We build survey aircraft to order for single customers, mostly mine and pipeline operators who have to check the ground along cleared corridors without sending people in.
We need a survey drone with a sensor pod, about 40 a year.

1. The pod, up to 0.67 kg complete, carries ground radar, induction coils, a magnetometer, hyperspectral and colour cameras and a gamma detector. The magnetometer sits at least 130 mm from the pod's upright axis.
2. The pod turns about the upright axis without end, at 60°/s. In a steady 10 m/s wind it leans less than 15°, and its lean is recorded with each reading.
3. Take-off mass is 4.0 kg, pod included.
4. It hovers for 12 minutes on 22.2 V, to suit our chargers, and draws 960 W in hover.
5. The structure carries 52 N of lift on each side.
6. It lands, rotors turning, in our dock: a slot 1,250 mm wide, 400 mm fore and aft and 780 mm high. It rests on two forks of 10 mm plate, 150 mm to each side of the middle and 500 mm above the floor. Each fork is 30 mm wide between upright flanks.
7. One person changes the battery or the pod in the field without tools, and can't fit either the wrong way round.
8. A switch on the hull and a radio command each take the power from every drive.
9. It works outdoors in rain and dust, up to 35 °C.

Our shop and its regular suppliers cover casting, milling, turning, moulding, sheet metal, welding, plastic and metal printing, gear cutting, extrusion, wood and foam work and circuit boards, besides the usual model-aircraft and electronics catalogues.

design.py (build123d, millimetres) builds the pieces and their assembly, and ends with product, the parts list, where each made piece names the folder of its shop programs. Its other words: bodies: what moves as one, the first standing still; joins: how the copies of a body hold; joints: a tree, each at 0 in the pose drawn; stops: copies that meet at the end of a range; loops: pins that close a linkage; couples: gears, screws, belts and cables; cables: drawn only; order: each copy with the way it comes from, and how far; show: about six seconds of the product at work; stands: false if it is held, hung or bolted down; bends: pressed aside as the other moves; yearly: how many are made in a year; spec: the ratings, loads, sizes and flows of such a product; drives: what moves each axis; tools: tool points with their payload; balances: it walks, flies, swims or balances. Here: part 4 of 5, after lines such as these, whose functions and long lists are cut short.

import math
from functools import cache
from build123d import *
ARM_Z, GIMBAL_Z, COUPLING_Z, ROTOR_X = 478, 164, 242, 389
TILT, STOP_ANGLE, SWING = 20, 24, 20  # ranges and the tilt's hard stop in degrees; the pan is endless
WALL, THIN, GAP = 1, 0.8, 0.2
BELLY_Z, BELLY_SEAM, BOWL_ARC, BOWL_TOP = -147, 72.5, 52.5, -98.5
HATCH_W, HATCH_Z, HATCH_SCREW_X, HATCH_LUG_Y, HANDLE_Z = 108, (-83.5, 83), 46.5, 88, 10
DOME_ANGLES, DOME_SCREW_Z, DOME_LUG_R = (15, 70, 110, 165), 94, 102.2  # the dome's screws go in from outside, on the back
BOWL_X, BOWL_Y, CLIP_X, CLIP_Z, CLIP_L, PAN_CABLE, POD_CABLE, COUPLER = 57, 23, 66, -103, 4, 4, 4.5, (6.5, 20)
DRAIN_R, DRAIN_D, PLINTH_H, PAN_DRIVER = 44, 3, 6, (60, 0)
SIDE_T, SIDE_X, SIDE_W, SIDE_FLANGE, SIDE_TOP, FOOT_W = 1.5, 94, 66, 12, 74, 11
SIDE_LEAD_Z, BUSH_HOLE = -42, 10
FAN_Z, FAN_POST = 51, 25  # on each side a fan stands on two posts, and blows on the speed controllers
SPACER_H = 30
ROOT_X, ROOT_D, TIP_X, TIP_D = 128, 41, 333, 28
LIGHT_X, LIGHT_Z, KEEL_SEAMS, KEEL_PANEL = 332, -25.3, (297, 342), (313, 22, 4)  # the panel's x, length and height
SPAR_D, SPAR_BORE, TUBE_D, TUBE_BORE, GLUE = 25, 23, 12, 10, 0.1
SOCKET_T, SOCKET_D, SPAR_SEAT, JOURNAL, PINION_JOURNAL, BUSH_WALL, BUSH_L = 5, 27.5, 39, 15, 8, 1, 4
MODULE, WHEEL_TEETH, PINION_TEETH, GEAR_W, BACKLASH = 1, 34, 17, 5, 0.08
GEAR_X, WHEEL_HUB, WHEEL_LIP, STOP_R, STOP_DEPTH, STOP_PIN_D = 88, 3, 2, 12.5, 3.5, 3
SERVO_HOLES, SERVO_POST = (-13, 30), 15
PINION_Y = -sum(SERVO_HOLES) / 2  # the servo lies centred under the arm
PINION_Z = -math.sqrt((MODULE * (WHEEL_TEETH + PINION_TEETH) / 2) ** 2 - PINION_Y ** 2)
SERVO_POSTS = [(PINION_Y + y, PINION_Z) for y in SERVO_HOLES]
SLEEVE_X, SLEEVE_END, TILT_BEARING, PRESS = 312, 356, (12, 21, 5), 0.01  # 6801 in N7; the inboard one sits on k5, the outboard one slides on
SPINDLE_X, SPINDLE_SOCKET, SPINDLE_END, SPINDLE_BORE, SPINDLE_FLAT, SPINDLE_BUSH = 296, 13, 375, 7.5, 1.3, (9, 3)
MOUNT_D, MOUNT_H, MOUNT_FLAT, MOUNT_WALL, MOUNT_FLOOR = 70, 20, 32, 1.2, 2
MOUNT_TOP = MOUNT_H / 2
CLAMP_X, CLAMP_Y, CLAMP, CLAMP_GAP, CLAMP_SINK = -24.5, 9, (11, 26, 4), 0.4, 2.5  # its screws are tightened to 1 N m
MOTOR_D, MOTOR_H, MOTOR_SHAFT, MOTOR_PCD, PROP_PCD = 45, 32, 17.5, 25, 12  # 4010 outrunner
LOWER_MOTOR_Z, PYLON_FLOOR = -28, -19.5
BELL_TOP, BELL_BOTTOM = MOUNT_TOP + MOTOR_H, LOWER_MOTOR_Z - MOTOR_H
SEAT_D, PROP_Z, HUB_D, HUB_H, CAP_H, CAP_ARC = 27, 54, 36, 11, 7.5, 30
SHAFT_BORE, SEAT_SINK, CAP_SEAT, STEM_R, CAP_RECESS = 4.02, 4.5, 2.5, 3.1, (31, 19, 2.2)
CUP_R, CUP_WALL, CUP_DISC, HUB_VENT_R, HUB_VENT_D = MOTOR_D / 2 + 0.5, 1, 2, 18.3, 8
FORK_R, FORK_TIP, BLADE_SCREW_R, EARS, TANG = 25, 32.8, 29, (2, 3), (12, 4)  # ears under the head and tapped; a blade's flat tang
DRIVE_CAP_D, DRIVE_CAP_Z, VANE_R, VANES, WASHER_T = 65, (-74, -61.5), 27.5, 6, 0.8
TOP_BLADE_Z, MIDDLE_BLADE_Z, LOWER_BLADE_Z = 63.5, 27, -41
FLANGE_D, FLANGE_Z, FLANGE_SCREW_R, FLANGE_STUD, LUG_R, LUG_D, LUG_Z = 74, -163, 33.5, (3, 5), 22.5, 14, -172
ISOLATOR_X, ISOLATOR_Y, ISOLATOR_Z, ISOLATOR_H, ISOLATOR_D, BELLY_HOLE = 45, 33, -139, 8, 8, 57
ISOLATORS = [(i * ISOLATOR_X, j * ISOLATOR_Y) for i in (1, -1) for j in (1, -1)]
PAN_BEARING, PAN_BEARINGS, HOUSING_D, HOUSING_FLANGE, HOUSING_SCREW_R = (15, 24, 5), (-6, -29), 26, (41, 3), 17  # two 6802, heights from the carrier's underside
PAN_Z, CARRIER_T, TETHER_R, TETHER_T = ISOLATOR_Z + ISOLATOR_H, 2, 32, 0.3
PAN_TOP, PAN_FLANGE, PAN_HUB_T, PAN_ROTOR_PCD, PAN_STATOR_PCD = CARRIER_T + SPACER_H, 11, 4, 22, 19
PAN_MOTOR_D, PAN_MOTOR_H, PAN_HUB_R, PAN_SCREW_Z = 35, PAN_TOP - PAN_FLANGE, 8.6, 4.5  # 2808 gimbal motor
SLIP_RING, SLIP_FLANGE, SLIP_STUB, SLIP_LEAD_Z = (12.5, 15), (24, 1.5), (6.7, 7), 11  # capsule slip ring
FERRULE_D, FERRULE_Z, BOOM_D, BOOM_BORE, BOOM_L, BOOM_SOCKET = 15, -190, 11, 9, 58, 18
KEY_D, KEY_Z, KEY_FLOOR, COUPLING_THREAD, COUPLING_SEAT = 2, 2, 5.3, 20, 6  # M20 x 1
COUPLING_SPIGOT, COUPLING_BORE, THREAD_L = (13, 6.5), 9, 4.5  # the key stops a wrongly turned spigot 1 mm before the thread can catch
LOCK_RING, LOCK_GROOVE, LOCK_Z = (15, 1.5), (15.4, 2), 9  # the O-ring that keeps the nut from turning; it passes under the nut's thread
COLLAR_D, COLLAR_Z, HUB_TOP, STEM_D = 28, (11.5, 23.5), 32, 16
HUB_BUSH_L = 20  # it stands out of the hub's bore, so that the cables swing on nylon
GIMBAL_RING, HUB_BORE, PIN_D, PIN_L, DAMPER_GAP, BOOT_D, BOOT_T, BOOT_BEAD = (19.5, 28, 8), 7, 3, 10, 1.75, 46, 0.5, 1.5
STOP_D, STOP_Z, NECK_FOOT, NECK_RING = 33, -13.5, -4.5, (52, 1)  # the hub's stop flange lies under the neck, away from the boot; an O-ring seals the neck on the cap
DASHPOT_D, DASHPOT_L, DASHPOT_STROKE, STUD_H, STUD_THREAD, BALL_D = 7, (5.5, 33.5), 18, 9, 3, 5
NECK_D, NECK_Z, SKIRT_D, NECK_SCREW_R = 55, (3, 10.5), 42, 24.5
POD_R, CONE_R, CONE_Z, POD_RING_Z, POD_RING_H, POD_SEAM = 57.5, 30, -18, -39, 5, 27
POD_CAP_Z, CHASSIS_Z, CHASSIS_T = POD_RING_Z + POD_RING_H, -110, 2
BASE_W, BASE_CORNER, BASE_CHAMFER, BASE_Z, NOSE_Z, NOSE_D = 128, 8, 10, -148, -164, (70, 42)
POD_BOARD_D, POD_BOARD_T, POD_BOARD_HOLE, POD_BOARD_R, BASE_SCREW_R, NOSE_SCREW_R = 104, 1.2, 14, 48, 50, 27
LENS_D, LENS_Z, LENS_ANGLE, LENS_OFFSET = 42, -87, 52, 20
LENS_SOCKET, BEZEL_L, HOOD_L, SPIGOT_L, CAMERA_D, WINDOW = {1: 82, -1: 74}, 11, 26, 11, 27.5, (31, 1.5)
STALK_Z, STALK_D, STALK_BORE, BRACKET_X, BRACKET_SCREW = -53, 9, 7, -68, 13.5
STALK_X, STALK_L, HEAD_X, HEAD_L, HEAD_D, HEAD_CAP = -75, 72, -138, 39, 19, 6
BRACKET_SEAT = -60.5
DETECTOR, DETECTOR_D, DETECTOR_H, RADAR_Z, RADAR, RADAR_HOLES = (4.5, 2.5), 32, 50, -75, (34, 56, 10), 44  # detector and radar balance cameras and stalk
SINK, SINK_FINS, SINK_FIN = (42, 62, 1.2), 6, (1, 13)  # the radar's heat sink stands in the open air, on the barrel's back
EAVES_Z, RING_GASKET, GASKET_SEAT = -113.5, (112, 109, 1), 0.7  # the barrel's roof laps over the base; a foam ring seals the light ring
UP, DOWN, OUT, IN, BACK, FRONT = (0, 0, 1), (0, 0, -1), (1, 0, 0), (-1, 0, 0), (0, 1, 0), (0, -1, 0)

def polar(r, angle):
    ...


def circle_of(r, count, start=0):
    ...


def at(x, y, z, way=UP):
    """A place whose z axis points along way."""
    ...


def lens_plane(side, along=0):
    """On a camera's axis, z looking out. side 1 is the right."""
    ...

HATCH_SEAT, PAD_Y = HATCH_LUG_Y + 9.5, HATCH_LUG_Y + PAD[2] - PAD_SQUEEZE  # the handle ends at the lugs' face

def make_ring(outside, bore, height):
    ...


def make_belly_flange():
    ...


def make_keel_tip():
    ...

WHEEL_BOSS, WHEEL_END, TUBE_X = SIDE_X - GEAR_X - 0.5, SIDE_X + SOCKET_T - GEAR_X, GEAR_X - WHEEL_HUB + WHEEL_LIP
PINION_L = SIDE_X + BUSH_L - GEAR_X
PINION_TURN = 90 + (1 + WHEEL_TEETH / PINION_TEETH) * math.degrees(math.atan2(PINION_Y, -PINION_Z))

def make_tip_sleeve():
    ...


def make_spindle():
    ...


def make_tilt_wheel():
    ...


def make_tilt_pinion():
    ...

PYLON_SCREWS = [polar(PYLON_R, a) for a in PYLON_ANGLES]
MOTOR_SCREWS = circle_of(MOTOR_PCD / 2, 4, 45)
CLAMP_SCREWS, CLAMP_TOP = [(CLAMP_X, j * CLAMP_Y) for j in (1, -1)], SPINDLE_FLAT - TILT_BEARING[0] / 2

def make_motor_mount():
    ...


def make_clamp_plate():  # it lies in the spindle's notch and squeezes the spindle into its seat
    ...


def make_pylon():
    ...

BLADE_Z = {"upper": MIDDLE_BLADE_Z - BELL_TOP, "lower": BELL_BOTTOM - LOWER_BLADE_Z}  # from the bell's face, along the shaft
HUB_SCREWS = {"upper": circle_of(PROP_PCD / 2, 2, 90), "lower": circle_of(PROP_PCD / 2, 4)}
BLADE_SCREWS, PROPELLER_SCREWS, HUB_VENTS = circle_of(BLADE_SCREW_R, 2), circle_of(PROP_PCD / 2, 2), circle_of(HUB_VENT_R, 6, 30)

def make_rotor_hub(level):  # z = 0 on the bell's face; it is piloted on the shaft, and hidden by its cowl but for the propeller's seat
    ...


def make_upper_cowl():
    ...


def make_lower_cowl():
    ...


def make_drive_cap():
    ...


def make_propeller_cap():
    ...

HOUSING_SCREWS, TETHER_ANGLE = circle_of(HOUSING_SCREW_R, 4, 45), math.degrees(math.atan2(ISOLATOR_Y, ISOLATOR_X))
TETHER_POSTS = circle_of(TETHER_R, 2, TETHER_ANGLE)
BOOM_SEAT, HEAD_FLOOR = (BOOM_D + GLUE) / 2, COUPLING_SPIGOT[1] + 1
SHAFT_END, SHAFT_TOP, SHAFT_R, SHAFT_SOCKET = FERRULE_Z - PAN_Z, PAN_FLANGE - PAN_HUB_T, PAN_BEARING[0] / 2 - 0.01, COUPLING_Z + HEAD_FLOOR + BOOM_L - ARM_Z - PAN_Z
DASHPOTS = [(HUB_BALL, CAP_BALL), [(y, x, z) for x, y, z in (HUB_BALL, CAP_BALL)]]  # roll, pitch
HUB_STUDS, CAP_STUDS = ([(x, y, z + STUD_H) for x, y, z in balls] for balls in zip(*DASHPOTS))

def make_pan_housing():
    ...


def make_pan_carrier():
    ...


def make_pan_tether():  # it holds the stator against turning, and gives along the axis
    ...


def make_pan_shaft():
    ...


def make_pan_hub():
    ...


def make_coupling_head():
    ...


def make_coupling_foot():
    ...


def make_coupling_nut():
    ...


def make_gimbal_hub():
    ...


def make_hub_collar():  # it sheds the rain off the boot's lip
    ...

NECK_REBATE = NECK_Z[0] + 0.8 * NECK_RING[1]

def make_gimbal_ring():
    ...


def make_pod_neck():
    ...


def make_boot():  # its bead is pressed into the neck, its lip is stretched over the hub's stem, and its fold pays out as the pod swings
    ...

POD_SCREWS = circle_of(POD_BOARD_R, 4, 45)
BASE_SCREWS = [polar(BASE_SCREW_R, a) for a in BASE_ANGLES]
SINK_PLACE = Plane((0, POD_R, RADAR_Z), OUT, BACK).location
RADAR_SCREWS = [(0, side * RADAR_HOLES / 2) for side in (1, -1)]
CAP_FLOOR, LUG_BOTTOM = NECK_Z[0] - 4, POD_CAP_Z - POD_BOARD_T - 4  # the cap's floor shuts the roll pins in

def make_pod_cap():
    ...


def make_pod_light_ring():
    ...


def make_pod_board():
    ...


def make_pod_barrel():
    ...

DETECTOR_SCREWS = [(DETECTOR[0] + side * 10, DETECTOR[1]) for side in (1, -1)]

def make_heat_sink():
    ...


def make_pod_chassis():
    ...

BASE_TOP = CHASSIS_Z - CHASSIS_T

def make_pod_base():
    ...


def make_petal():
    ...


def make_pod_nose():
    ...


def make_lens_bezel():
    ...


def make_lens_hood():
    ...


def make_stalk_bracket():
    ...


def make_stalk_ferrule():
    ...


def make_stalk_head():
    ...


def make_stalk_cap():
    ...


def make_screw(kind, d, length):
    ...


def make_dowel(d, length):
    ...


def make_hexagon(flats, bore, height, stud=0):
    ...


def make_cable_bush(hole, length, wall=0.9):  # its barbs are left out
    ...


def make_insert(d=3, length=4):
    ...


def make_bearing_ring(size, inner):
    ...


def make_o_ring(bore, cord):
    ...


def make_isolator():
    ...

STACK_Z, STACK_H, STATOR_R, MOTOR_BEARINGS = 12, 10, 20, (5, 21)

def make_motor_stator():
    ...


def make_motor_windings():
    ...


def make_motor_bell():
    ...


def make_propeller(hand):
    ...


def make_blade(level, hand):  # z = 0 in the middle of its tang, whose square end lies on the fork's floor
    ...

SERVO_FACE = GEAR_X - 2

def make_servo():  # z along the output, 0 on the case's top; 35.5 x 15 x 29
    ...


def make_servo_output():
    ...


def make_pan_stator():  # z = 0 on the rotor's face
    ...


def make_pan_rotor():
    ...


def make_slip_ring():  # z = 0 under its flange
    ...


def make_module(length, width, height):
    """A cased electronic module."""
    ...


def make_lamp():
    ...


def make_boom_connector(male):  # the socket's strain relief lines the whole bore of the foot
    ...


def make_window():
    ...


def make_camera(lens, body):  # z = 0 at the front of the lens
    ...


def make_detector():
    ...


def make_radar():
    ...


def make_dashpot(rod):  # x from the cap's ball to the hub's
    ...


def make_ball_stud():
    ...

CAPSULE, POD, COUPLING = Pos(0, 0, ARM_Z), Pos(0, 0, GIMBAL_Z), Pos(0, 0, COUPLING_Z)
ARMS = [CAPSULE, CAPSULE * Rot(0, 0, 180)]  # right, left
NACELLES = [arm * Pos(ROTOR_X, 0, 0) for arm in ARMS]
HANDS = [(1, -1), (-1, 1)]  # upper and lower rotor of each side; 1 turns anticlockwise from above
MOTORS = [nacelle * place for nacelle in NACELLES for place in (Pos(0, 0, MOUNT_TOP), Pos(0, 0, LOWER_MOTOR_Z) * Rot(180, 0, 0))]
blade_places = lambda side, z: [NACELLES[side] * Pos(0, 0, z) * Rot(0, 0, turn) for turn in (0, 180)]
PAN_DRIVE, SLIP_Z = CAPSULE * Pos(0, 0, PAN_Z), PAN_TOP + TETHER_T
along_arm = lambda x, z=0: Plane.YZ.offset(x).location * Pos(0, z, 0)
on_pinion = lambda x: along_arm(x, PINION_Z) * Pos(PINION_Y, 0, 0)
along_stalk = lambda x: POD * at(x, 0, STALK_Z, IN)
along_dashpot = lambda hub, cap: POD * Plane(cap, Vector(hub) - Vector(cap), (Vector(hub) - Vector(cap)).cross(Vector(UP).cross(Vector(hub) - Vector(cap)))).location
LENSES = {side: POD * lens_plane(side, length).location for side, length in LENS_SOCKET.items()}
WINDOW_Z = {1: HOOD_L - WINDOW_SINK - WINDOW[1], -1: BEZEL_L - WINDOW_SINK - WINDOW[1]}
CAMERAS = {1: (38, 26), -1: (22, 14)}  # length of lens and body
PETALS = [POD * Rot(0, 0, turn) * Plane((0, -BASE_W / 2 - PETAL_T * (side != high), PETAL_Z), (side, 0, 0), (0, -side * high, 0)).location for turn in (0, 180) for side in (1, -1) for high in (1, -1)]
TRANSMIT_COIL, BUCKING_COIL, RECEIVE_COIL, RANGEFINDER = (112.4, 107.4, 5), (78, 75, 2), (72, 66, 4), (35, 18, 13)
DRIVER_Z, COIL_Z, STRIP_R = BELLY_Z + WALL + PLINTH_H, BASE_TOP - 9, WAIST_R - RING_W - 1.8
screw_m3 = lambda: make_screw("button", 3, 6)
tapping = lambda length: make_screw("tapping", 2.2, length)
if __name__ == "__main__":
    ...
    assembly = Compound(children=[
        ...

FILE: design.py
        *[arm * make_keel_tip() for arm in ARMS],  # Keel tip
        *[arm * Pos(LIGHT_X, 0, LIGHT_Z) * Rot(180, 0, 0) * make_lamp() for arm in ARMS],  # Navigation light
        *[arm * along_arm(SLEEVE_X) * make_tip_sleeve() for arm in ARMS],  # Tip sleeve
        *[arm * along_arm(x) * make_bearing_ring(TILT_BEARING, False) for arm in ARMS for x in (SLEEVE_X, SLEEVE_END - TILT_BEARING[2])],  # Tilt bearing outer ring
        *[arm * along_arm(x) * make_bearing_ring(TILT_BEARING, True) for arm in ARMS for x in (SLEEVE_X, SLEEVE_END - TILT_BEARING[2])],  # Tilt bearing inner ring
        *[arm * along_arm(SPINDLE_X) * make_spindle() for arm in ARMS],  # Spindle
        *[arm * along_arm(SPINDLE_END) * make_cable_bush(*SPINDLE_BUSH, 0.55) for arm in ARMS],  # Spindle cable bush
        *[arm * along_arm(SLEEVE_END) * make_ring(14.5, TILT_BEARING[0] + 0.1, ROTOR_X - MOUNT_FLAT - SLEEVE_END) for arm in ARMS],  # Spindle shim
        *[arm * along_arm(TUBE_X) * make_ring(TUBE_D, TUBE_BORE, SPINDLE_X + SPINDLE_SOCKET - TUBE_X) for arm in ARMS],  # Torque tube
        *[arm * along_arm(GEAR_X) * make_tilt_wheel() for arm in ARMS],  # Tilt wheel
        *[arm * along_arm(SIDE_X + STOP_DEPTH - 0.5 - PIN_L, STOP_R) * make_dowel(STOP_PIN_D, PIN_L) for arm in ARMS],  # Tilt stop pin
        *[arm * at(GEAR_X - WHEEL_HUB, 0, 0, IN) * make_cable_bush(BUSH_HOLE, WHEEL_LIP) for arm in ARMS],  # Wheel cable bush
        *[arm * on_pinion(SERVO_FACE) * make_servo() for arm in ARMS],  # Tilt servo
        *[arm * on_pinion(SERVO_FACE) * Rot(0, 0, PINION_TURN) * make_servo_output() for arm in ARMS],  # Tilt servo output
        *[arm * on_pinion(GEAR_X) * Rot(0, 0, PINION_TURN) * make_tilt_pinion() for arm in ARMS],  # Tilt pinion
        *[arm * on_pinion(GEAR_X + PINION_L) * make_ring(7, 3.2, 0.5) for arm in ARMS],  # Pinion washer
        *[arm * on_pinion(GEAR_X + PINION_L + 0.5) * make_screw("button", 3, 10) for arm in ARMS],  # Pinion screw, thread lock
        *[arm * at(SIDE_X, y, z, IN) * make_hexagon(5, 3, SERVO_POST, SOCKET_T) for arm in ARMS for y, z in SERVO_POSTS],  # Servo post, thread lock
        *[arm * at(SIDE_X - SERVO_POST - 2, y, z, IN) * screw_m3() for arm in ARMS for y, z in SERVO_POSTS],  # Servo screw, thread lock

        *[nacelle * make_motor_mount() for nacelle in NACELLES],  # Motor mount
        *[nacelle * Pos(CLAMP_X, 0, CLAMP_TOP - CLAMP[2]) * make_clamp_plate() for nacelle in NACELLES],  # Clamp plate
        *[nacelle * Pos(x, y, MOUNT_TOP - CLAMP_SINK) * make_screw("cap", 3, 16) for nacelle in NACELLES for x, y in CLAMP_SCREWS],  # Clamp screw, thread lock
        *[nacelle * make_pylon() for nacelle in NACELLES],  # Pylon
        *[nacelle * Pos(x, y, MOUNT_TOP) * make_screw("cap", 2.5, 22) for nacelle in NACELLES for x, y in PYLON_SCREWS],  # Pylon screw, thread lock
        *[motor * make_motor_stator() for motor in MOTORS],  # Motor stator
        *[motor * make_motor_windings() for motor in MOTORS],  # Motor windings
        *[motor * Pos(0, 0, z) * make_ring(9, 4, 4) for motor in MOTORS for z in MOTOR_BEARINGS],  # Motor bearing
        *[motor * make_motor_bell() for motor in MOTORS[::2]],  # Upper motor bell
        *[motor * make_motor_bell() for motor in MOTORS[1::2]],  # Lower motor bell
        *[nacelle * at(x, y, MOUNT_TOP - MOUNT_FLOOR, DOWN) * screw_m3() for nacelle in NACELLES for x, y in MOTOR_SCREWS],  # Upper motor screw, thread lock
        *[nacelle * Pos(x, y, PYLON_FLOOR) * make_screw("cap", 3, 12) for nacelle in NACELLES for x, y in MOTOR_SCREWS],  # Lower motor screw, thread lock
        *[motor * Pos(0, 0, MOTOR_H) * make_rotor_hub("upper") for motor in MOTORS[::2]],  # Upper hub
        *[motor * Pos(0, 0, MOTOR_H) * make_rotor_hub("lower") for motor in MOTORS[1::2]],  # Lower hub
        *[nacelle * Pos(x, y, PROP_Z - SEAT_SINK) * make_screw("cap", 3, 12) for nacelle in NACELLES for x, y in HUB_SCREWS["upper"]],  # Upper hub screw, thread lock
        *[nacelle * at(x, y, BELL_BOTTOM - CUP_DISC, DOWN) * screw_m3() for nacelle in NACELLES for x, y in HUB_SCREWS["lower"]],  # Lower hub screw, thread lock
        *[nacelle * make_upper_cowl() for nacelle in NACELLES],  # Upper cowl
        *[nacelle * make_lower_cowl() for nacelle in NACELLES],  # Lower cowl
        *[place * make_blade("upper", HANDS[0][0]) for place in blade_places(0, MIDDLE_BLADE_Z)],  # Right middle blade
        *[place * make_blade("upper", HANDS[1][0]) for place in blade_places(1, MIDDLE_BLADE_Z)],  # Left middle blade
        *[place * make_blade("lower", HANDS[0][1]) for place in blade_places(0, LOWER_BLADE_Z)],  # Right lower blade
        *[place * make_blade("lower", HANDS[1][1]) for place in blade_places(1, LOWER_BLADE_Z)],  # Left lower blade
        *[motor * Pos(x, y, MOTOR_H + BLADE_Z[level] + TANG[1] / 2 + EARS[0]) * make_screw("button", 3, 10) for motor, level in zip(MOTORS, [*BLADE_Z] * 2) for x, y in BLADE_SCREWS],  # Blade screw, thread lock
        NACELLES[0] * Pos(0, 0, PROP_Z) * make_propeller(HANDS[0][0]),  # Right propeller-1
        NACELLES[1] * Pos(0, 0, PROP_Z) * make_propeller(HANDS[1][0]),  # Left propeller-1
        *[nacelle * Pos(0, 0, PROP_Z + HUB_H) * make_propeller_cap() for nacelle in NACELLES],  # Propeller cap
        *[nacelle * Pos(x, y, PROP_Z + HUB_H + CAP_SEAT) * make_screw("cap", 3, 20) for nacelle in NACELLES for x, y in PROPELLER_SCREWS],  # Propeller screw, thread lock
        *[nacelle * make_drive_cap() for nacelle in NACELLES],  # Drive cap
        *[nacelle * Pos(0, 0, DRIVE_CAP_Z[0]) * make_ring(9, 4.3, WASHER_T) for nacelle in NACELLES],  # Shaft washer
        *[nacelle * at(0, 0, DRIVE_CAP_Z[0], DOWN) * make_hexagon(7, 4, 3.2) for nacelle in NACELLES],  # Shaft nut, thread lock

        CAPSULE * make_belly_flange(),  # Belly flange-1
        *[CAPSULE * Pos(x, y, BELLY_Z + WALL) * tapping(6.5) for x, y in circle_of(FLANGE_SCREW_R, 6, 30)],  # Flange screw
        *[CAPSULE * Pos(x, y, ISOLATOR_Z) * make_insert() for x, y in ISOLATORS],  # Isolator insert
        *[CAPSULE * Pos(x, y, ISOLATOR_Z) * make_isolator() for x, y in ISOLATORS],  # Isolator
        *[PAN_DRIVE * Pos(x, y, CARRIER_T) * screw_m3() for x, y in ISOLATORS],  # Isolator screw
        PAN_DRIVE * make_pan_carrier(),  # Pan carrier-1
        PAN_DRIVE * make_pan_housing(),  # Pan housing-1
        *[PAN_DRIVE * Pos(x, y, CARRIER_T) * screw_m3() for x, y in HOUSING_SCREWS],  # Pan housing screw
        *[PAN_DRIVE * Pos(0, 0, z) * make_bearing_ring(PAN_BEARING, False) for z in PAN_BEARINGS],  # Pan bearing outer ring
        *[PAN_DRIVE * Pos(0, 0, z) * make_bearing_ring(PAN_BEARING, True) for z in PAN_BEARINGS],  # Pan bearing inner ring
        PAN_DRIVE * Pos(0, 0, PAN_BEARINGS[1] + PAN_BEARING[2]) * make_ring(16.5, PAN_BEARING[0] + 0.1, PAN_BEARINGS[0] - PAN_BEARINGS[1] - PAN_BEARING[2]),  # Pan bearing spacer-1
        *[PAN_DRIVE * Pos(x, y, CARRIER_T) * make_hexagon(5, 3, SPACER_H) for x, y in TETHER_POSTS],  # Pan spacer
        *[PAN_DRIVE * at(x, y, 0, DOWN) * screw_m3() for x, y in TETHER_POSTS],  # Pan spacer screw
        PAN_DRIVE * Pos(0, 0, PAN_TOP) * make_pan_tether(),  # Pan tether-1
        *[PAN_DRIVE * Pos(x, y, PAN_TOP + TETHER_T) * screw_m3() for x, y in TETHER_POSTS],  # Pan tether screw
        PAN_DRIVE * Pos(0, 0, PAN_FLANGE) * make_pan_stator(),  # Pan motor stator-1
        PAN_DRIVE * Pos(0, 0, PAN_FLANGE) * make_pan_rotor(),  # Pan motor rotor-1
        PAN_DRIVE * Pos(0, 0, SLIP_Z) * make_slip_ring(),  # Slip ring stator-1
        PAN_DRIVE * Pos(0, 0, SLIP_Z - SLIP_STUB[1]) * make_dowel(SLIP_STUB[0], SLIP_STUB[1] + SLIP_RING[1] - 1.1),  # Slip ring rotor-1
        *[PAN_DRIVE * Pos(x, y, SLIP_Z + SLIP_FLANGE[1]) * make_screw("cap", 2.5, 6) for x, y in circle_of(PAN_STATOR_PCD / 2, 4, 45)],  # Pan stator screw, thread lock
        *[PAN_DRIVE * at(x, y, SHAFT_TOP, DOWN) * make_screw("cap", 2.5, 8) for x, y in circle_of(PAN_ROTOR_PCD / 2, 4, 45)],  # Pan rotor screw, thread lock
        CAPSULE * Pos(*PAN_DRIVER, DRIVER_Z) * make_module(20, 26, 7),  # Pan driver-1
        PAN_DRIVE * make_pan_hub(),  # Pan hub-1
        PAN_DRIVE * make_pan_shaft(),  # Pan shaft-1
        *[PAN_DRIVE * at(side * PAN_HUB_R, 0, PAN_SCREW_Z, (side, 0, 0)) * make_screw("cap", 2.5, 4) for side in (1, -1)],  # Pan hub screw, thread lock
        CAPSULE * at(-CLIP_X, -BOWL_Y - COUPLER[1] / 2, CLIP_Z, BACK) * make_dowel(*COUPLER),  # Pod cable coupler-1
        *[COUPLING * Pos(0, 0, z) * make_ring(BOOM_D, BOOM_BORE, BOOM_L) for z in (HEAD_FLOOR, -COUPLING_SEAT - BOOM_L)],  # Boom tube
        COUPLING * make_coupling_head(),  # Coupling head-1
        COUPLING * make_coupling_foot(),  # Coupling foot-1
        COUPLING * make_coupling_nut(),  # Coupling nut-1
        COUPLING * at(0, KEY_FLOOR + 0.05, KEY_Z, BACK) * make_dowel(KEY_D, 4),  # Coupling key-1
        COUPLING * Pos(0, 0, LOCK_Z) * make_o_ring(*LOCK_RING),  # Coupling O-ring-1
        COUPLING * Pos(0, 0, COUPLING_SPIGOT[1]) * make_boom_connector(True),  # Boom plug-1
        COUPLING * Pos(0, 0, COUPLING_SPIGOT[1]) * make_boom_connector(False),  # Boom socket-1
        POD * make_gimbal_hub(),  # Gimbal hub-1
        POD * Pos(0, 0, HUB_TOP - BOOM_SOCKET) * make_cable_bush(HUB_BORE, HUB_BUSH_L),  # Hub cable bush-1
        POD * make_hub_collar(),  # Hub collar-1
        POD * make_gimbal_ring(),  # Gimbal ring-1
        *[POD * at(side * (GIMBAL_RING[1] / 2 - 0.2), 0, 0, (-side, 0, 0)) * make_dowel(PIN_D, PIN_L) for side in (1, -1)],  # Pitch pin
        *[POD * at(0, side * (SKIRT_D / 2 - 0.2), 0, (0, -side, 0)) * make_dowel(PIN_D, PIN_L) for side in (1, -1)],  # Roll pin
        *[POD * at(side * (STEM_D / 2 + 0.65), 0, 0, OUT) * make_o_ring(PIN_D, 2) for side in (1, -1)],  # Pitch damper
        *[POD * at(0, side * (GIMBAL_RING[1] / 2 + 0.75), 0, BACK) * make_o_ring(PIN_D, 2) for side in (1, -1)],  # Roll damper
        *[along_dashpot(*balls) * make_dashpot(False) for balls in DASHPOTS],  # Dashpot cylinder
        *[along_dashpot(*balls) * make_dashpot(True) for balls in DASHPOTS],  # Dashpot rod
        *[POD * at(*spot, DOWN) * make_ball_stud() for spot in HUB_STUDS + CAP_STUDS],  # Dashpot stud, thread lock
        *[POD * at(*spot, DOWN) * make_insert(2.5) for spot in CAP_STUDS],  # Dashpot insert

        POD * make_pod_neck(),  # Pod neck-1
        POD * make_boot(),  # Boot-1
        POD * Pos(0, 0, (NECK_Z[0] + NECK_REBATE) / 2) * make_o_ring(*NECK_RING),  # Neck O-ring-1
        POD * make_pod_cap(),  # Pod cap-1
        *[POD * at(x, y, CAP_FLOOR, DOWN) * tapping(9.5) for x, y in circle_of(NECK_SCREW_R, 4, 45)],  # Neck screw
        POD * Pos(0, 0, POD_CAP_Z) * Rot(0, 180, 0) * make_pod_board(),  # Pod board-1
        POD * Pos(0, 0, POD_RING_Z) * make_pod_light_ring(),  # Pod light ring-1
        POD * Pos(0, 0, POD_RING_Z - GASKET_SEAT) * make_ring(*RING_GASKET),  # Ring gasket-1
        POD * make_pod_barrel(),  # Pod barrel-1
        *[POD * at(x, y, LUG_BOTTOM, DOWN) * tapping(13) for x, y in POD_SCREWS],  # Barrel screw
        POD * Pos(0, 0, BASE_TOP) * make_pod_chassis(),  # Pod chassis-1
        POD * Pos(*DETECTOR, CHASSIS_Z) * make_detector(),  # Scintillator-1
        *[POD * at(x, y, BASE_TOP, DOWN) * screw_m3() for x, y in DETECTOR_SCREWS],  # Scintillator screw
        POD * SINK_PLACE * make_heat_sink(),  # Heat sink-1
        POD * SINK_PLACE * Pos(0, 0, -RADAR[2]) * make_radar(),  # Radar module-1
        *[POD * SINK_PLACE * Pos(x, y, SINK[2]) * screw_m3() for x, y in RADAR_SCREWS],  # Radar screw
        POD * make_pod_base(),  # Pod base-1
        *[POD * at(x, y, BASE_TOP - 2, DOWN) * tapping(9.5) for x, y in BASE_SCREWS],  # Base screw
        *[place * make_petal() for place in PETALS],  # Antenna petal
        POD * Pos(0, 0, COIL_Z) * make_ring(*TRANSMIT_COIL),  # Transmit coil-1
        POD * Pos(0, 0, BASE_Z + WALL) * make_ring(*RECEIVE_COIL),  # Receive coil-1
        POD * Pos(0, 0, BASE_Z + WALL) * make_ring(*BUCKING_COIL),  # Bucking coil-1
        POD * make_pod_nose(),  # Pod nose-1
        *[POD * Pos(x, y, BASE_Z + WALL) * tapping(6.5) for x, y in circle_of(NOSE_SCREW_R, 3, 90)],  # Nose screw
        POD * Pos(0, 0, NOSE_Z + WALL) * make_module(*RANGEFINDER),  # Rangefinder-1
        LENSES[1] * make_lens_hood(),  # Lens hood-1
        LENSES[-1] * make_lens_bezel(),  # Lens bezel-1
        *[LENSES[side] * Pos(0, 0, WINDOW_Z[side]) * make_window() for side in (1, -1)],  # Lens window

        LENSES[1] * Pos(0, 0, WINDOW_Z[1] - 1.5) * make_camera(*CAMERAS[1]),  # Hyperspectral camera-1
        LENSES[-1] * Pos(0, 0, WINDOW_Z[-1] - 1.5) * make_camera(*CAMERAS[-1]),  # Colour camera-1
        *[LENSES[side] * at(LENS_D / 2, 0, -SPIGOT_L / 2, OUT) * tapping(6.5) for side in (1, -1)],  # Lens screw
        POD * make_stalk_bracket(),  # Stalk bracket-1
        *[POD * at(BRACKET_SEAT, side * BRACKET_SCREW, STALK_Z, IN) * tapping(9.5) for side in (1, -1)],  # Bracket screw
        along_stalk(BRACKET_X) * make_stalk_ferrule(),  # Stalk ferrule-1
        along_stalk(STALK_X) * make_ring(STALK_D, STALK_BORE, STALK_L),  # Stalk tube-1
        along_stalk(HEAD_X) * make_stalk_head(),  # Stalk head-1
        along_stalk(HEAD_X - 12) * make_dowel(13.9, 23),  # Magnetometer-1
        along_stalk(HEAD_X - HEAD_L) * make_stalk_cap(),  # Stalk cap-1
    ])


# ================================================================ product
SIDES = ("right", "left")
CARBON, SATIN, ANODISED, BLUE, BRIGHT = "#2a2c2f plastic", "#1f2022 plastic", "#2b2c30 anodised aluminium", "#12b4e8 plastic", "aluminium"
AL, AL_HARD, AL_SHEET, AL_PROFILE, ACETAL = "aluminium 6061-T6", "aluminium 7075-T6", "aluminium 5052-H32", "aluminium 6063-T6", "acetal (POM)"
MOTOR = "4010 brushless outrunner motor 400 rpm/V 22.2 V 500 W 25 A"
SERVO = "metal-geared servo 7.4 V 0.9 N m 750 deg/s with magnetic encoder"
PAN_MOTOR = "2808 hollow-shaft brushless gimbal motor 12 V 0.15 N m with absolute magnetic encoder"
SLIP_RING_UNIT = "12-way capsule slip ring 12.5 mm 2 A, gold on gold, with two USB 2.0 pairs"
DASHPOT = "miniature oil dashpot 130 N s/m, stroke 18, with ball studs M2.5"


def thread(male, d, pitch, start, end):
    return {"male": male, "d": d, "pitch": pitch, "from": list(start), "to": list(end)}


def tapped(d, spots, z0, z1):
    return [thread(False, d, {2.5: 0.45, 3: 0.5, 4: 0.7}[d], (x, y, z0), (x, y, z1)) for x, y in spots]


def made(material, finish, *names, **words):
    return {name: {"folder": name.lower().replace(" ", "_"), "material": material, "finish": finish, **words} for name in names}


def standard(size, *names):
    return {name: {"bought": size, **({"finish": "blackened steel"} if size.startswith(("ISO4762", "ISO7380", "ISO4032", "TAPPING")) else {})} for name in names}


def bought(what, finish, grams, material=None, **words):
    return {"bought": what, "finish": finish, "grams": grams, **({"material": material} if material else {}), **words}


def of(name, count, group=0):
    """The names of a group of so many copies."""
    return [f"{name}-{group * count + k + 1}" for k in range(count)]


def one(side, *names):
    return [f"{name}-{side + 1}" for name in names]


# Screws in metal threads that are not named with thread lock have a nylon locking patch
pieces = {
    **made("PA12", CARBON, "Centre shell", "Hatch", "Dome", "Bowl", "Arm skin", "Pod cap", "Pod barrel"),
    **made("PA12", SATIN, "Crown", "Belly flange", "Battery tray", "Cassette", "Cassette lid", "Socket holder", "Socket retainer", "Shoulder", "Keel tip", "Upper cowl", "Lower cowl", "Drive cap", "Pod base", "Pod nose",
           "Lens hood", "Stalk bracket", "Hub collar"),
    **made("acrylic", BLUE, "Body light ring", "Pod light ring"),
    **made(AL, BRIGHT, "Upper bulkhead", "Pan carrier"),
    **made(AL_SHEET, BRIGHT, "Lower bulkhead", "Side plate", "Deck"),
    **made(AL, ANODISED, "Arm socket", "Tip sleeve", "Motor mount", "Pylon", "Propeller cap", "Pan housing", "Pan hub", "Pan shaft", "Coupling head", "Gimbal hub"),
    **made(AL_PROFILE, ANODISED, "Heat sink"),
    **made(AL, ANODISED, "Coupling foot", threads=[thread(True, COUPLING_THREAD, 1, (0, 0, 0), (0, 0, -THREAD_L))]),
    **made(AL, ANODISED, "Coupling nut", threads=[thread(False, COUPLING_THREAD, 1, (0, 0, -THREAD_L), (0, 0, 1))]),
    **made(AL_HARD, ANODISED, "Spindle", "Tilt wheel", "Upper hub", "Lower hub"),
    **made(AL_HARD, BRIGHT, "Clamp plate"),
    **made("stainless steel 304", "steel", "Pan tether"),
    **made("brass C360", "brass", "Tilt pinion"),
    **made("brass C260", "tin", "Antenna petal"),
    **made(ACETAL, SATIN, "Gimbal ring", "Pod neck", "Pod chassis"),
    **made("ASA", SATIN, "Lens bezel", "Stalk ferrule", "Stalk head", "Stalk cap"),
    **made("FR4", "green", "Power board", "Pod board"),  # both have a conformal coat
    **standard("ISO7380 M3x6", "Frame screw", "Deck screw", "Shell screw", "Dome screw", "Bowl screw", "Socket screw", "Board screw", "Controller screw", "Servo screw, thread lock",
               "Upper motor screw, thread lock", "Lower hub screw, thread lock", "Isolator screw", "Pan housing screw", "Pan spacer screw", "Pan tether screw", "Scintillator screw", "Radar screw"),
    **standard("ISO7380 M3x10", "Pinion screw, thread lock", "Blade screw, thread lock"),
    **standard("ISO7380 M3x12", "Side fan screw"),
    **standard("ISO4762 M4x10", "Shoulder screw, thread lock"),
    **standard("ISO4762 M2.5x4", "Pan hub screw, thread lock"),
    **standard("ISO4762 M2.5x8", "Pan rotor screw, thread lock"),
    **standard("ISO4762 M2.5x6", "Computer screw", "Pan stator screw, thread lock"),
    **standard("ISO4762 M2.5x22", "Pylon screw, thread lock"),
    **standard("ISO4762 M3x12", "Lower motor screw, thread lock", "Upper hub screw, thread lock"),
    **standard("ISO4762 M3x16", "Clamp screw, thread lock"),
    **standard("ISO4762 M3x20", "Propeller screw, thread lock"),
    **standard("TAPPING 2.2x6.5", "Tray screw", "Fuse screw", "Flange screw", "Nose screw", "Lens screw"),
    **standard("TAPPING 2.2x9.5", "Lid screw", "Retainer screw", "Neck screw", "Base screw", "Bracket screw"),
    **standard("TAPPING 2.2x13", "Barrel screw"),
    **standard("TAPPING 2.9x16", "Belly fan screw"),
    **standard("ISO4032 M4", "Shaft nut, thread lock"),
    **standard("ISO7089 M3", "Pinion washer"),
    **standard("ISO7089 M4", "Shaft washer"),
    **standard("CLINCH M3", "Side plate nut", "Frame nut", "Bowl nut", "Shell nut"),
    **standard("CLINCH M4", "Shoulder nut"),
    **standard("INSERT M3x4", "Hatch insert", "Dome insert", "Socket insert", "Isolator insert"),
    **standard("INSERT M2.5x4", "Dashpot insert"),
    **standard("STANDOFF M3x6", "Board standoff", "Controller standoff"),
    **standard("STANDOFF M2.5x6", "Computer standoff"),
    **standard("ISO2338 3x10", "Pitch pin", "Roll pin", "Tilt stop pin"),
    **standard("ISO2338 3x6", "Socket dowel"),
    **standard("ISO2338 2x4", "Coupling key"),
    **standard("BEARING 6801", "Tilt bearing outer ring", "Tilt bearing inner ring"),
    **standard("BEARING 6802", "Pan bearing outer ring", "Pan bearing inner ring"),
    **standard("ORING 3x2", "Pitch damper", "Roll damper"),  # fitted with damping grease
    **standard("ORING 15x1.5", "Coupling O-ring"),
    **standard("ORING 52x1", "Neck O-ring"),
    **standard("LED 3", "Navigation light"),
    "Hatch screw": bought("captive knurled thumb screw M3", ANODISED, 1.4, AL_HARD, threads=[thread(True, 3, 0.5, (0, 0, HATCH_LUG_Y - HATCH_SEAT), (0, 0, HATCH_LUG_Y - HATCH_SEAT - 4))]),
    "Hatch gasket": bought("self-adhesive closed-cell foam strip 2.5 x 1.5", "black rubber", 0.4, "foam"),
    "Hatch pad": bought("self-adhesive firm foam pad 40 x 8 x 5", "black rubber", 0.5, "foam"),
    "Socket cushion": bought("silicone sponge sleeve 24 x 12, wall 2", "black rubber", 0.5, "foam"),
    "Ring gasket": bought("self-adhesive closed-cell foam ring 109 x 112 x 1", "black rubber", 0.1, "foam"),
    "Boot": bought("silicone gaiter 16 x 46 with one fold and a wired bead", "black rubber", 1, "silicone"),
    "Servo post, thread lock": bought("hexagon spacer M3 x 15, male-female", BRIGHT, 0.8, AL, threads=[thread(True, 3, 0.5, (0, 0, 0), (0, 0, -SOCKET_T)), *tapped(3, [(0, 0)], SERVO_POST, SERVO_POST - 8)]),
    "Deck spacer": bought("hexagon spacer M3 x 30, male-female", BRIGHT, 1.6, AL, threads=[thread(True, 3, 0.5, (0, 0, 0), (0, 0, -6)), *tapped(3, [(0, 0)], SPACER_H, SPACER_H - 8)]),
    "Fan standoff": bought("self-clinching standoff M3 x 25, aluminium", BRIGHT, 0.5, AL_HARD, threads=tapped(3, [(0, 0)], FAN_POST, FAN_POST - 9)),
    "Pan spacer": bought("hexagon spacer M3 x 30, tapped through", BRIGHT, 1.2, AL, threads=tapped(3, [(0, 0)], SPACER_H, 0)),
    "Isolator": bought("silicone vibration isolator bobbin 8 x 8, M3", "black rubber", 1.2, threads=[thread(True, 3, 0.5, (0, 0, 0), (0, 0, -4)), *tapped(3, [(0, 0)], ISOLATOR_H, ISOLATOR_H - 4.5)]),
    "Spar": bought("carbon fibre tube 25 x 23", CARBON, 27),
    "Torque tube": bought("carbon fibre tube 12 x 10", CARBON, 12),
    "Boom tube": bought("carbon fibre tube 11 x 9", "#4a4c50 plastic", 2.8),
    "Stalk tube": bought("carbon fibre tube 9 x 7", "#4a4c50 plastic", 2.8),
    "Root bush": bought("polymer plain bush 15 x 17 x 4", "grey plastic", 0.3, ACETAL),
    "Pinion bush": bought("polymer plain bush 8 x 10 x 4", "grey plastic", 0.15, ACETAL),
    "Side cable bush": bought("nylon cable bush for a 10 mm hole, 1.5 long", SATIN, 0.1, "PA6"),
    "Wheel cable bush": bought("nylon cable bush for a 10 mm hole, 2 long", SATIN, 0.1, "PA6"),
    "Spindle cable bush": bought("nylon cable bush for a 9 mm hole, 3 long", SATIN, 0.1, "PA6"),
    "Hub cable bush": bought("nylon cable bush for a 7 mm hole, 20 long", SATIN, 0.3, "PA6"),
    "Spindle shim": bought("shim ring 12 x 14.5 x 1", "steel", 0.4, "stainless steel 304"),
    "Pan bearing spacer": bought("bearing spacer sleeve 15 x 16.5 x 18", BRIGHT, 1.7, AL),
    "Motor stator": bought(MOTOR, "#55585c paint", 43, threads=tapped(3, MOTOR_SCREWS, 0, 5)),
    "Motor windings": bought(MOTOR, "copper", 24),
    "Motor bearing": bought(MOTOR, "steel", 1),
    "Upper motor bell": bought(MOTOR, ANODISED, 41, threads=tapped(3, circle_of(PROP_PCD / 2, 4), MOTOR_H, MOTOR_H - 5)),  # its shaft's M4 end takes no nut and is left plain
    "Lower motor bell": bought(MOTOR, ANODISED, 41, threads=[*tapped(3, circle_of(PROP_PCD / 2, 4), MOTOR_H, MOTOR_H - 5), thread(True, 4, 0.7, (0, 0, MOTOR_H + MOTOR_SHAFT), (0, 0, MOTOR_H + 12))]),
    "Right propeller": bought("carbon propeller 13 x 6.5 inch, anticlockwise", "#3a3d43 plastic", 24),
    "Left propeller": bought("carbon propeller 13 x 6.5 inch, clockwise", "#3a3d43 plastic", 24),
    "Right middle blade": bought("carbon blade for an 11.2 x 6.5 inch propeller, matched pair, anticlockwise", "#3a3d43 plastic", 6),
    "Left middle blade": bought("carbon blade for an 11.2 x 6.5 inch propeller, matched pair, clockwise", "#3a3d43 plastic", 6),
    "Right lower blade": bought("carbon blade for a 12.6 x 6.5 inch propeller, matched pair, clockwise", "#3a3d43 plastic", 7.5),
    "Left lower blade": bought("carbon blade for a 12.6 x 6.5 inch propeller, matched pair, anticlockwise", "#3a3d43 plastic", 7.5),
    "Speed controller": bought("potted brushless speed controller 40 A 6S with keyed 3-pole socket", "#202428 plastic", 14),
    "Tilt servo": bought(SERVO, "#8a1c1c paint", 38),
    "Tilt servo output": bought(SERVO, "steel", 2, threads=tapped(3, [(0, 0)], GEAR_W + 1.8, 0)),
    "Pan motor stator": bought(PAN_MOTOR, ANODISED, 30, threads=tapped(2.5, circle_of(PAN_STATOR_PCD / 2, 4, 45), PAN_MOTOR_H, PAN_MOTOR_H - 5.5)),
    "Pan motor rotor": bought(PAN_MOTOR, ANODISED, 20, threads=tapped(2.5, circle_of(PAN_ROTOR_PCD / 2, 4, 45), 0, 5)),
    "Pan driver": bought("field-oriented gimbal motor driver 12 V 2.5 A, CAN", "#1d4f8a plastic", 5),
    "Slip ring stator": bought(SLIP_RING_UNIT, SATIN, 4.5),
    "Slip ring rotor": bought(SLIP_RING_UNIT, SATIN, 2),
    "Dashpot cylinder": bought(DASHPOT, ANODISED, 2.3),
    "Dashpot rod": bought(DASHPOT, "steel", 1),
    "Dashpot stud, thread lock": bought(DASHPOT, ANODISED, 0.5, threads=[thread(True, 2.5, 0.45, (0, 0, 0), (0, 0, -STUD_THREAD))]),
    "Belly fan": bought("ball-bearing axial fan 50 x 10, 24 V 1.9 W, 20 m3/h", SATIN, 18),
    "Side fan": bought("ball-bearing axial fan 30 x 7, 24 V 1 W, 7 m3/h", SATIN, 6),
    "Battery pack": bought("lithium-polymer battery pack 7.4 V 5 Ah 50 C with protection board and thermistor", "#34373c plastic", 255),
    "Main fuse": bought("MIDI bolt-down fuse 100 A 32 V in a covered holder", "#202428 plastic", 18),
    "Battery plug": bought("keyed two-pole anti-spark plug 120 A", "yellow plastic", 11),
    "Battery socket": bought("keyed two-pole socket 120 A with panel flange", "yellow plastic", 10.5),
    "Balance socket": bought("keyed 14-way socket for cell taps and thermistors", "white plastic", 1.5),
    "Flight controller": bought("flight controller 5 V with damped IMU and barometer, 30.5 mm", "#202428 plastic", 10),
    "Computer": bought("single-board computer 5 V 7 W with WiFi, 85 x 56", "#1f6b3a plastic", 46),
    "Modem": bought("LTE modem module 5 V, USB", "steel", 14),
    "Radio receiver": bought("radio-control receiver 5 V", "#202428 plastic", 3),
    "Radio relay": bought("radio-control relay switch 5 V, contact 1 A, holds its state when the signal is lost", "#202428 plastic", 4),
    "Satellite receiver": bought("GNSS receiver 5 V with patch antenna and compass", "#c8b89a plastic", 14),
    "Antenna": bought("stub antenna with SMA bulkhead stud", SATIN, 4, threads=[thread(True, 6.35, 0.706, (0, 0, 0), (0, 0, -9))]),
    "Antenna nut": bought("SMA bulkhead nut 1/4-36", "brass", 0.4, "brass C360", threads=[thread(False, 6.35, 0.706, (0, 0, 0), (0, 0, 2))]),
    "Arming switch": bought("latching push switch 12 mm 24 V 2 A", "red plastic", 5, threads=[thread(True, 12, 0.75, (0, 0, 0), (0, 0, -12))]),
    "Switch nut": bought("panel nut M12 x 0.75", "steel", 0.8, "brass C360", threads=[thread(False, 12, 0.75, (0, 0, 0), (0, 0, 2))]),
    "Light strip": bought("blue LED strip 4 mm 12 V 2 W", BLUE, 5),
    "Boom plug": bought("12-way shielded circular connector plug 9 mm 2 A, for USB 2.0", SATIN, 1.5),
    "Boom socket": bought("12-way shielded circular connector socket 9 mm 2 A, for USB 2.0", SATIN, 1.5),
    "Pod cable coupler": bought("12-way shielded circular connector pair 6.5 mm 2 A, for USB 2.0", "steel", 2.5),
    "Scintillator": bought("CsI scintillation detector 5 V with SiPM, 32 x 50", BRIGHT, 105, threads=tapped(3, [(10, 0), (-10, 0)], 0, 5)),
    "Radar module": bought("ground radar and induction transceiver with transmit amplifiers 12 V 6 W", "steel", 40, threads=tapped(3, RADAR_SCREWS, RADAR[2], RADAR[2] - 6)),  # it lies on its heat sink with thermal paste
    "Transmit coil": bought("self-bonded air-core coil 110 mm", "copper", 22, "copper"),
    "Receive coil": bought("self-bonded air-core coil 70 mm", "copper", 12, "copper"),
    "Bucking coil": bought("self-bonded air-core coil 76 mm", "copper", 5, "copper"),  # in series against the transmit coil, it cancels its field at the receive coil
    "Rangefinder": bought("laser rangefinder 5 V, 8 m", "#15161a plastic", 5),
    "Magnetometer": bought("three-axis fluxgate magnetometer 5 V, 14 x 23", "#1f6b3a plastic", 6),
    "Hyperspectral camera": bought("snapshot hyperspectral camera 5 V with 16 mm lens, USB 2.0", "#101820 plastic", 65),
    "Colour camera": bought("colour camera 5 V with 8 mm lens, USB 2.0", "#0f2a3a plastic", 30),
    "Lens window": bought("coated glass window 31 x 1.5", "clear", 2.8, "glass"),
}

bodies = {"frame": ["Lower bulkhead-1"]}
joints, couples, drives = [], [], []
joins = [[copy, host, "press"] for copies, host in (
    (of("Bowl nut", 4) + of("Frame nut", 8), "Lower bulkhead-1"), (of("Board standoff", 4) + of("Shell nut", 4), "Upper bulkhead-1"), (of("Controller standoff", 4) + of("Computer standoff", 4), "Deck-1"),
    (of("Hatch insert", 2) + of("Dome insert", 4), "Centre shell-1"), (of("Socket insert", 2), "Socket holder-1"), (of("Isolator insert", 4), "Bowl-1"),
    (of("Pan bearing outer ring", 2), "Pan housing-1"), (of("Dashpot insert", 2), "Pod cap-1"), (["Coupling key-1"], "Coupling head-1"),
    (of("Pitch pin", 2) + ["Hub cable bush-1"], "Gimbal hub-1"), (of("Roll pin", 2) + ["Boot-1"], "Pod neck-1")) for copy in copies]
# "glue" is epoxy, but thermal tape under the speed controllers, foam tape under the other modules and the light strip, silicone on the heat sink, the pod's light ring and the slip ring's stub,
# and peelable sealant on keel tips, cushion, boom plug, lens spigots, stalk bracket and the coupler's fixed half
joins += [[copy, host, "glue"] for copies, host in (
    (["Crown-1"], "Dome-1"), (["Satellite receiver-1"], "Crown-1"), (["Light strip-1", "Pan driver-1", "Pod cable coupler-1"], "Bowl-1"), (["Battery plug-1", "Balance socket-1"], "Cassette-1"),
    (["Hatch gasket-1", "Hatch pad-1"], "Hatch-1"), (["Socket cushion-1"], "Socket holder-1"), (["Slip ring rotor-1"], "Pan motor rotor-1"),
    (["Hub collar-1"], "Gimbal hub-1"), (["Pod light ring-1"], "Pod cap-1"), (["Ring gasket-1", "Heat sink-1", "Lens hood-1", "Lens bezel-1", "Stalk bracket-1"], "Pod barrel-1"),
    (["Modem-1", "Radio receiver-1", "Radio relay-1"], "Deck-1"), (["Pan shaft-1", "Coupling head-1"], "Boom tube-1"), (["Coupling foot-1", "Gimbal hub-1"], "Boom tube-2"),
    (["Boom plug-1"], "Coupling head-1"), (["Boom socket-1"], "Coupling foot-1"),
    (of("Antenna petal", 8) + ["Transmit coil-1", "Bucking coil-1", "Receive coil-1"], "Pod base-1"), (["Rangefinder-1"], "Pod nose-1"),
    (["Lens window-1", "Hyperspectral camera-1"], "Lens hood-1"), (["Lens window-2", "Colour camera-1"], "Lens bezel-1"),
    (["Stalk bracket-1", "Stalk tube-1"], "Stalk ferrule-1"), (["Stalk tube-1", "Magnetometer-1", "Stalk cap-1"], "Stalk head-1")) for copy in copies]

for s, side in enumerate(SIDES):
    way, name = 1 - 2 * s, side.capitalize()
    joins += [[copy, f"{host}-{s + 1}", how] for copies, host, how in (
        (of("Side plate nut", 2, s) + of("Shoulder nut", 4, s) + of("Fan standoff", 2, s) + one(s, "Side cable bush"), "Side plate", "press"), (of("Speed controller", 2, s), "Side plate", "glue"),
        (one(s, "Root bush", "Pinion bush") + of("Socket dowel", 2, s), "Arm socket", "press"),
        (one(s, "Spar", "Shoulder"), "Arm socket", "glue"), (one(s, "Arm skin", "Tip sleeve"), "Spar", "glue"), (one(s, "Arm skin", "Navigation light"), "Keel tip", "glue"),
        (of("Tilt bearing outer ring", 2, s), "Tip sleeve", "press"), (one(2 * s, "Tilt bearing inner ring") + one(s, "Spindle cable bush"), "Spindle", "press"),
        (one(s, "Spindle", "Tilt wheel"), "Torque tube", "glue"), (one(s, "Tilt stop pin", "Wheel cable bush"), "Tilt wheel", "press"),
        (one(s, "Upper cowl"), "Upper hub", "glue"), (one(s, "Lower cowl"), "Lower hub", "glue")) for copy in copies]
    # Wheel, torque tube and spindle are bonded on the bench, in a jig that sets the stop pin square to the spindle's notch; the shaft then slides in and out from the arm's root.
    bodies[f"{side} nacelle"] = (one(s, "Motor mount", "Clamp plate", "Pylon", "Spindle", "Spindle cable bush", "Spindle shim", "Torque tube", "Tilt wheel", "Tilt stop pin", "Wheel cable bush")
                                 + of("Tilt bearing inner ring", 2, s) + of("Clamp screw, thread lock", 2, s) + of("Pylon screw, thread lock", 4, s) + of("Motor stator", 2, s) + of("Motor windings", 2, s)
                                 + of("Motor bearing", 4, s) + of("Upper motor screw, thread lock", 4, s) + of("Lower motor screw, thread lock", 4, s))
    bodies[f"{side} pinion"] = one(s, "Tilt pinion", "Tilt servo output", "Pinion washer", "Pinion screw, thread lock")
    bodies[f"{side} upper rotor"] = (one(s, "Upper motor bell", "Upper hub", "Upper cowl", "Propeller cap") + [f"{name} propeller-1"] + of(f"{name} middle blade", 2)
                                     + of("Blade screw, thread lock", 2, 2 * s) + of("Upper hub screw, thread lock", 2, s) + of("Propeller screw, thread lock", 2, s))
    bodies[f"{side} lower rotor"] = (one(s, "Lower motor bell", "Lower hub", "Lower cowl", "Drive cap", "Shaft washer", "Shaft nut, thread lock") + of(f"{name} lower blade", 2)
                                     + of("Blade screw, thread lock", 2, 2 * s + 1) + of("Lower hub screw, thread lock", 4, s))
    joints += [{"name": f"{side} tilt", "type": "hinge", "on": "frame", "moves": f"{side} nacelle", "at": [way * TIP_X, 0, ARM_Z], "axis": OUT, "range": [-TILT, TILT]},
               {"name": f"{side} servo", "type": "hinge", "on": "frame", "moves": f"{side} pinion", "at": [way * GEAR_X, way * PINION_Y, ARM_Z + PINION_Z], "axis": OUT}]
    couples.append({"follows": f"{side} servo", "drive": f"{side} tilt", "ratio": -WHEEL_TEETH / PINION_TEETH, "between": one(s, "Tilt pinion", "Tilt wheel")})
    drives.append({"joint": f"{side} tilt", "by": one(s, "Tilt servo", "Tilt servo output"), "rated": 0.6, "peak": 1.7, "speed": 360, "brake": False})
    for k, (level, z) in enumerate((("upper", BELL_TOP), ("lower", BELL_BOTTOM))):
        rotor = f"{side} {level} rotor"
        joints.append({"name": rotor, "type": "hinge", "on": f"{side} nacelle", "moves": rotor, "at": [way * ROTOR_X, 0, ARM_Z + z], "axis": [0, 0, HANDS[s][k]]})
        drives.append({"joint": rotor, "by": [f"Motor stator-{2 * s + k + 1}", f"{level.capitalize()} motor bell-{s + 1}"], "rated": 0.35, "peak": 0.6, "speed": 48000, "brake": False})

bodies["boom"] = (one(0, "Pan shaft", "Pan bearing spacer", "Pan hub", "Slip ring rotor", "Pan motor rotor", "Coupling head", "Coupling foot", "Coupling nut", "Coupling key", "Coupling O-ring", "Boom plug", "Boom socket", "Gimbal hub", "Hub cable bush")
                  + ["Hub collar-1"] + of("Dashpot stud, thread lock", 2) + of("Pan bearing inner ring", 2) + of("Pan rotor screw, thread lock", 4) + of("Pan hub screw, thread lock", 2) + of("Boom tube", 2) + of("Pitch pin", 2) + of("Pitch damper", 2))
bodies["gimbal"] = ["Gimbal ring-1"]
bodies["pod"] = (one(0, "Pod neck", "Boot", "Pod cap", "Pod board", "Pod light ring", "Pod barrel", "Pod chassis", "Scintillator", "Radar module", "Pod base", "Transmit coil", "Bucking coil", "Receive coil", "Pod nose",
                     "Rangefinder", "Lens hood", "Lens bezel", "Hyperspectral camera", "Colour camera", "Stalk bracket", "Stalk ferrule", "Stalk tube", "Stalk head", "Magnetometer", "Stalk cap")
                 + one(0, "Neck O-ring", "Ring gasket", "Heat sink") + of("Dashpot stud, thread lock", 2, 1) + of("Dashpot insert", 2)
                 + [copy for name, count in (("Roll pin", 2), ("Roll damper", 2), ("Neck screw", 4), ("Barrel screw", 4), ("Scintillator screw", 2), ("Radar screw", 2), ("Base screw", 4), ("Antenna petal", 8),
                                             ("Nose screw", 3), ("Lens window", 2), ("Lens screw", 2), ("Bracket screw", 2)) for copy in of(name, count)])
# It leans with wind and acceleration; the pod board's IMU gives its attitude for each reading
joints += [{"name": "pod pan", "type": "hinge", "on": "frame", "moves": "boom", "at": [0, 0, ARM_Z + PAN_Z], "axis": UP},
           {"name": "pod pitch", "type": "hinge", "on": "boom", "moves": "gimbal", "at": [0, 0, GIMBAL_Z], "axis": OUT, "range": [-SWING, SWING], "holds_by": "load", "lifted": True},
           {"name": "pod roll", "type": "hinge", "on": "gimbal", "moves": "pod", "at": [0, 0, GIMBAL_Z], "axis": BACK, "range": [-SWING, SWING], "holds_by": "load", "lifted": True}]
loops = []
for k, (name, (hub, cap)) in enumerate(zip(("roll dashpot", "pitch dashpot"), DASHPOTS)):
    bodies[name], bodies[f"{name} rod"] = one(k, "Dashpot cylinder"), one(k, "Dashpot rod")
    line = {"at": list((POD * Pos(cap)).position), "axis": list((Vector(hub) - Vector(cap)).normalized())}
    joints += [{"name": name, "type": "ball", "on": "pod", "moves": name, **line, "range": [-15, 15]},
               {"name": f"{name} rod", "type": "slide", "on": name, "moves": f"{name} rod", **line, "range": [-DASHPOT_STROKE / 2, DASHPOT_STROKE / 2]}]
    loops.append({"between": [f"{name} rod", "boom"], "type": "ball", "at": list((POD * Pos(hub)).position)})
drives.append({"joint": "pod pan", "by": ["Pan motor stator-1", "Pan motor rotor-1"], "rated": 0.1, "peak": 0.15, "speed": 60, "brake": False})


# ---------------------------------------------------------------- order of assembly
def put(copies, way=None, travel=40, then=()):
    copies = [copies] if isinstance(copies, str) else copies
    if then:
        return {"put": copies, "path": [[travel * v for v in way], *then]}
    return {"put": copies, **({"from": way, "travel": travel} if way else {})}


def group(name, *steps):
    return {"group": name, "steps": list(steps)}


def motor(k):
    return one(k, "Motor stator", "Motor windings") + one(k // 2, ("Upper motor bell", "Lower motor bell")[k % 2]) + of("Motor bearing", 2, k)


def side_plate_steps(s):
    out, inward = (OUT, IN) if s == 0 else (IN, OUT)
    return [group(f"{SIDES[s]} side", put(one(s, "Side plate")), put(of("Side plate nut", 2, s), DOWN, 5, [[40 * v for v in inward]]), put(of("Fan standoff", 2, s), out),
                  put(of("Shoulder nut", 4, s) + of("Speed controller", 2, s) + one(s, "Side cable bush"), inward), put(one(s, "Side fan"), inward), put(of("Side fan screw", 2, s), inward)),
            put(f"@{SIDES[s]} side", out, 60)]


def arm_steps(s):
    out, inward = (OUT, IN) if s == 0 else (IN, OUT)
    side, rings = SIDES[s], list(zip(of("Tilt bearing outer ring", 2, s), of("Tilt bearing inner ring", 2, s)))
    return [group(f"{side} servo", put(one(s, "Tilt servo", "Tilt servo output")), put(one(s, "Tilt pinion"), out, 15), put(one(s, "Pinion washer"), out, 15), put(one(s, "Pinion screw, thread lock"), out, 15)),
            group(f"{side} sleeve", put(one(s, "Tip sleeve")), put(list(rings[0]), inward), put(list(rings[1]), out)),
            group(f"{side} shaft", put(one(s, "Tilt wheel")), put(one(s, "Tilt stop pin", "Wheel cable bush"), inward), put(one(s, "Torque tube"), out), put(one(s, "Spindle"), out), put(one(s, "Spindle cable bush"), out)),
            group(f"{side} arm", put(one(s, "Arm socket")), put(one(s, "Root bush", "Pinion bush") + of("Socket dowel", 2, s), inward, 20), put(one(s, "Spar"), out, 60), put(one(s, "Shoulder"), out, 260),
                  put(one(s, "Arm skin"), out, 260), put(f"@{side} sleeve", out), put(f"@{side} shaft", inward, 300), put(of("Servo post, thread lock", 2, s), inward), put(f"@{side} servo", inward),
                  put(of("Servo screw, thread lock", 2, s), inward)),
            put(f"@{side} arm", out, 70), put(of("Shoulder screw, thread lock", 4, s), out, 90)]


def rotor_steps(s, k):
    """A hub with its cowl and blades, built and balanced aside, and screwed to its motor."""
    level, blades, way = (("Upper", "middle", UP), ("Lower", "lower", DOWN))[k]
    name, ways = f"{SIDES[s]} {level.lower()} rotor", ((OUT, IN), (IN, OUT))[s]
    return [group(name, put(one(s, f"{level} hub")), put(one(s, f"{level} cowl"), UP), *[put(copy, out, 15) for copy, out in zip(of(f"{SIDES[s].capitalize()} {blades} blade", 2), ways)],
                  put(of("Blade screw, thread lock", 2, 2 * s + k), way)),
            put(f"@{name}", way, 60), put(of(f"{level} hub screw, thread lock", 2 + 2 * k, s), way)]


def nacelle_steps(s):
    out, side = (OUT, IN)[s], SIDES[s]
    return [group(f"{side} mount", put(motor(2 * s)), put(one(s, "Motor mount"), DOWN), put(of("Upper motor screw, thread lock", 4, s), DOWN)),
            put(one(s, "Spindle shim"), out), put(f"@{side} mount", out, 60), put(one(s, "Clamp plate"), DOWN), put(of("Clamp screw, thread lock", 2, s), UP, 60),
            group(f"{side} keel tip", put(one(s, "Keel tip")), put(one(s, "Navigation light"), DOWN, 20)), put(f"@{side} keel tip", out, 8, [[0, 0, -40]]),
            group(f"{side} lower motor", put(motor(2 * s + 1)), put(one(s, "Pylon"), UP), put(of("Lower motor screw, thread lock", 4, s), UP)),
            put(f"@{side} lower motor", DOWN, 1.5, [[90 * v for v in out]]), put(of("Pylon screw, thread lock", 4, s), UP, 80),
            *rotor_steps(s, 1), put(one(s, "Drive cap"), DOWN), put(one(s, "Shaft washer"), DOWN), put(one(s, "Shaft nut, thread lock"), DOWN), *rotor_steps(s, 0)]


def propeller_steps(s):
    return [put(f"{SIDES[s].capitalize()} propeller-1", UP), put(one(s, "Propeller cap"), UP), put(of("Propeller screw, thread lock", 2, s), UP)]


def camera_steps(side, barrel, camera, k):
    plane = lens_plane(side)
    ahead, behind = tuple(plane.z_dir), tuple(-plane.z_dir)
    return [group(barrel.lower(), put(f"{barrel}-1"), put(f"Lens window-{k}", ahead), put(f"{camera}-1", behind, 60)), put(f"@{barrel.lower()}", ahead, 70), put(f"Lens screw-{k}", tuple(plane.x_dir), 60)]


order = [
    put("Lower bulkhead-1"), put(of("Bowl nut", 4), UP), *[put(of("Frame nut", 2, k), way, 5, [[0, 0, -20]]) for k, way in enumerate((FRONT, BACK, BACK, FRONT))],
    *side_plate_steps(0), *side_plate_steps(1), *[put(of("Frame screw", 2, k), way) for k, way in enumerate((BACK, FRONT, FRONT, BACK))],
    group("socket", put("Socket holder-1"), put(of("Socket insert", 2), UP), put("Socket cushion-1", BACK), put("Battery socket-1", FRONT), put("Socket retainer-1", FRONT), put(of("Retainer screw", 2), FRONT)),
    group("upper bulkhead", put("Upper bulkhead-1"), put(of("Board standoff", 4) + of("Shell nut", 4), DOWN), put("@socket", DOWN), put(of("Socket screw", 2), UP)),
    put("@upper bulkhead", UP), put(of("Deck spacer", 4), UP), put("Power board-1", UP, 60), put(of("Board screw", 4), UP),
    group("shell", put("Centre shell-1"), put(of("Hatch insert", 2), BACK), *[put(copy, (*polar(1, angle), 0)) for copy, angle in zip(of("Dome insert", 4), DOME_ANGLES)]),
    put("@shell", UP, 230), put(of("Shell screw", 4), UP), put("Battery tray-1", UP, 4, [[0, 170, 0]]), put(of("Tray screw", 4), DOWN),
    *arm_steps(0), *arm_steps(1), *nacelle_steps(0), *nacelle_steps(1),
    group("deck", put("Deck-1"), put(of("Controller standoff", 4) + of("Computer standoff", 4), DOWN), put(["Flight controller-1", "Computer-1", "Modem-1", "Radio receiver-1", "Radio relay-1"], UP),
          put(of("Controller screw", 4) + of("Computer screw", 4), UP)),
    put("@deck", UP), put(of("Deck screw", 4), UP),
    group("pan motor", put("Pan hub-1"), put(["Pan motor stator-1", "Pan motor rotor-1"], UP), put(of("Pan rotor screw, thread lock", 4), DOWN)),
    group("pan drive", put("Pan housing-1"), put(one(1, "Pan bearing outer ring", "Pan bearing inner ring"), DOWN), put("Pan bearing spacer-1", UP),
          put(one(0, "Pan bearing outer ring", "Pan bearing inner ring"), UP),
          put("Pan carrier-1", UP), put(of("Pan housing screw", 4), UP), put("Pan shaft-1", DOWN, 60), put("@pan motor", UP), put("Pan hub screw, thread lock-1", OUT), put("Pan hub screw, thread lock-2", IN),
          put(of("Pan spacer", 2), UP), put(of("Pan spacer screw", 2), DOWN), put("Pan tether-1", UP), put(["Slip ring stator-1", "Slip ring rotor-1"], UP),
          put(of("Pan stator screw, thread lock", 4) + of("Pan tether screw", 2), UP)),
    group("bowl", put("Bowl-1"), put(of("Isolator insert", 4), UP, 70), put("Light strip-1", UP), put("Body light ring-1", UP), put("Pan driver-1", UP, 80), put("Pod cable coupler-1", BACK, 20, [[0, 0, 40]]),
          put("Belly fan-1", UP, 60), put(of("Belly fan screw", 2), UP, 60),
          put("Belly flange-1", DOWN), put(of("Flange screw", 6), UP, 80), put(of("Isolator", 4), UP, 70), put("@pan drive", UP, 120), put(of("Isolator screw", 4), UP, 70)),
    put("@bowl", DOWN, 60), put(of("Bowl screw", 4), DOWN, 120),
    group("crown", put("Crown-1"), put(of("Antenna", 2), UP), put(of("Antenna nut", 2), DOWN), put("Satellite receiver-1", DOWN)),
    group("dome", put("Dome-1"), put("Arming switch-1", BACK), put("Switch nut-1", FRONT, 30, [[0, 0, -40]]), put("@crown", UP)),
    put("@dome", UP, 70), *[put(copy, (*polar(1, angle), 0)) for copy, angle in zip(of("Dome screw", 4), DOME_ANGLES)],
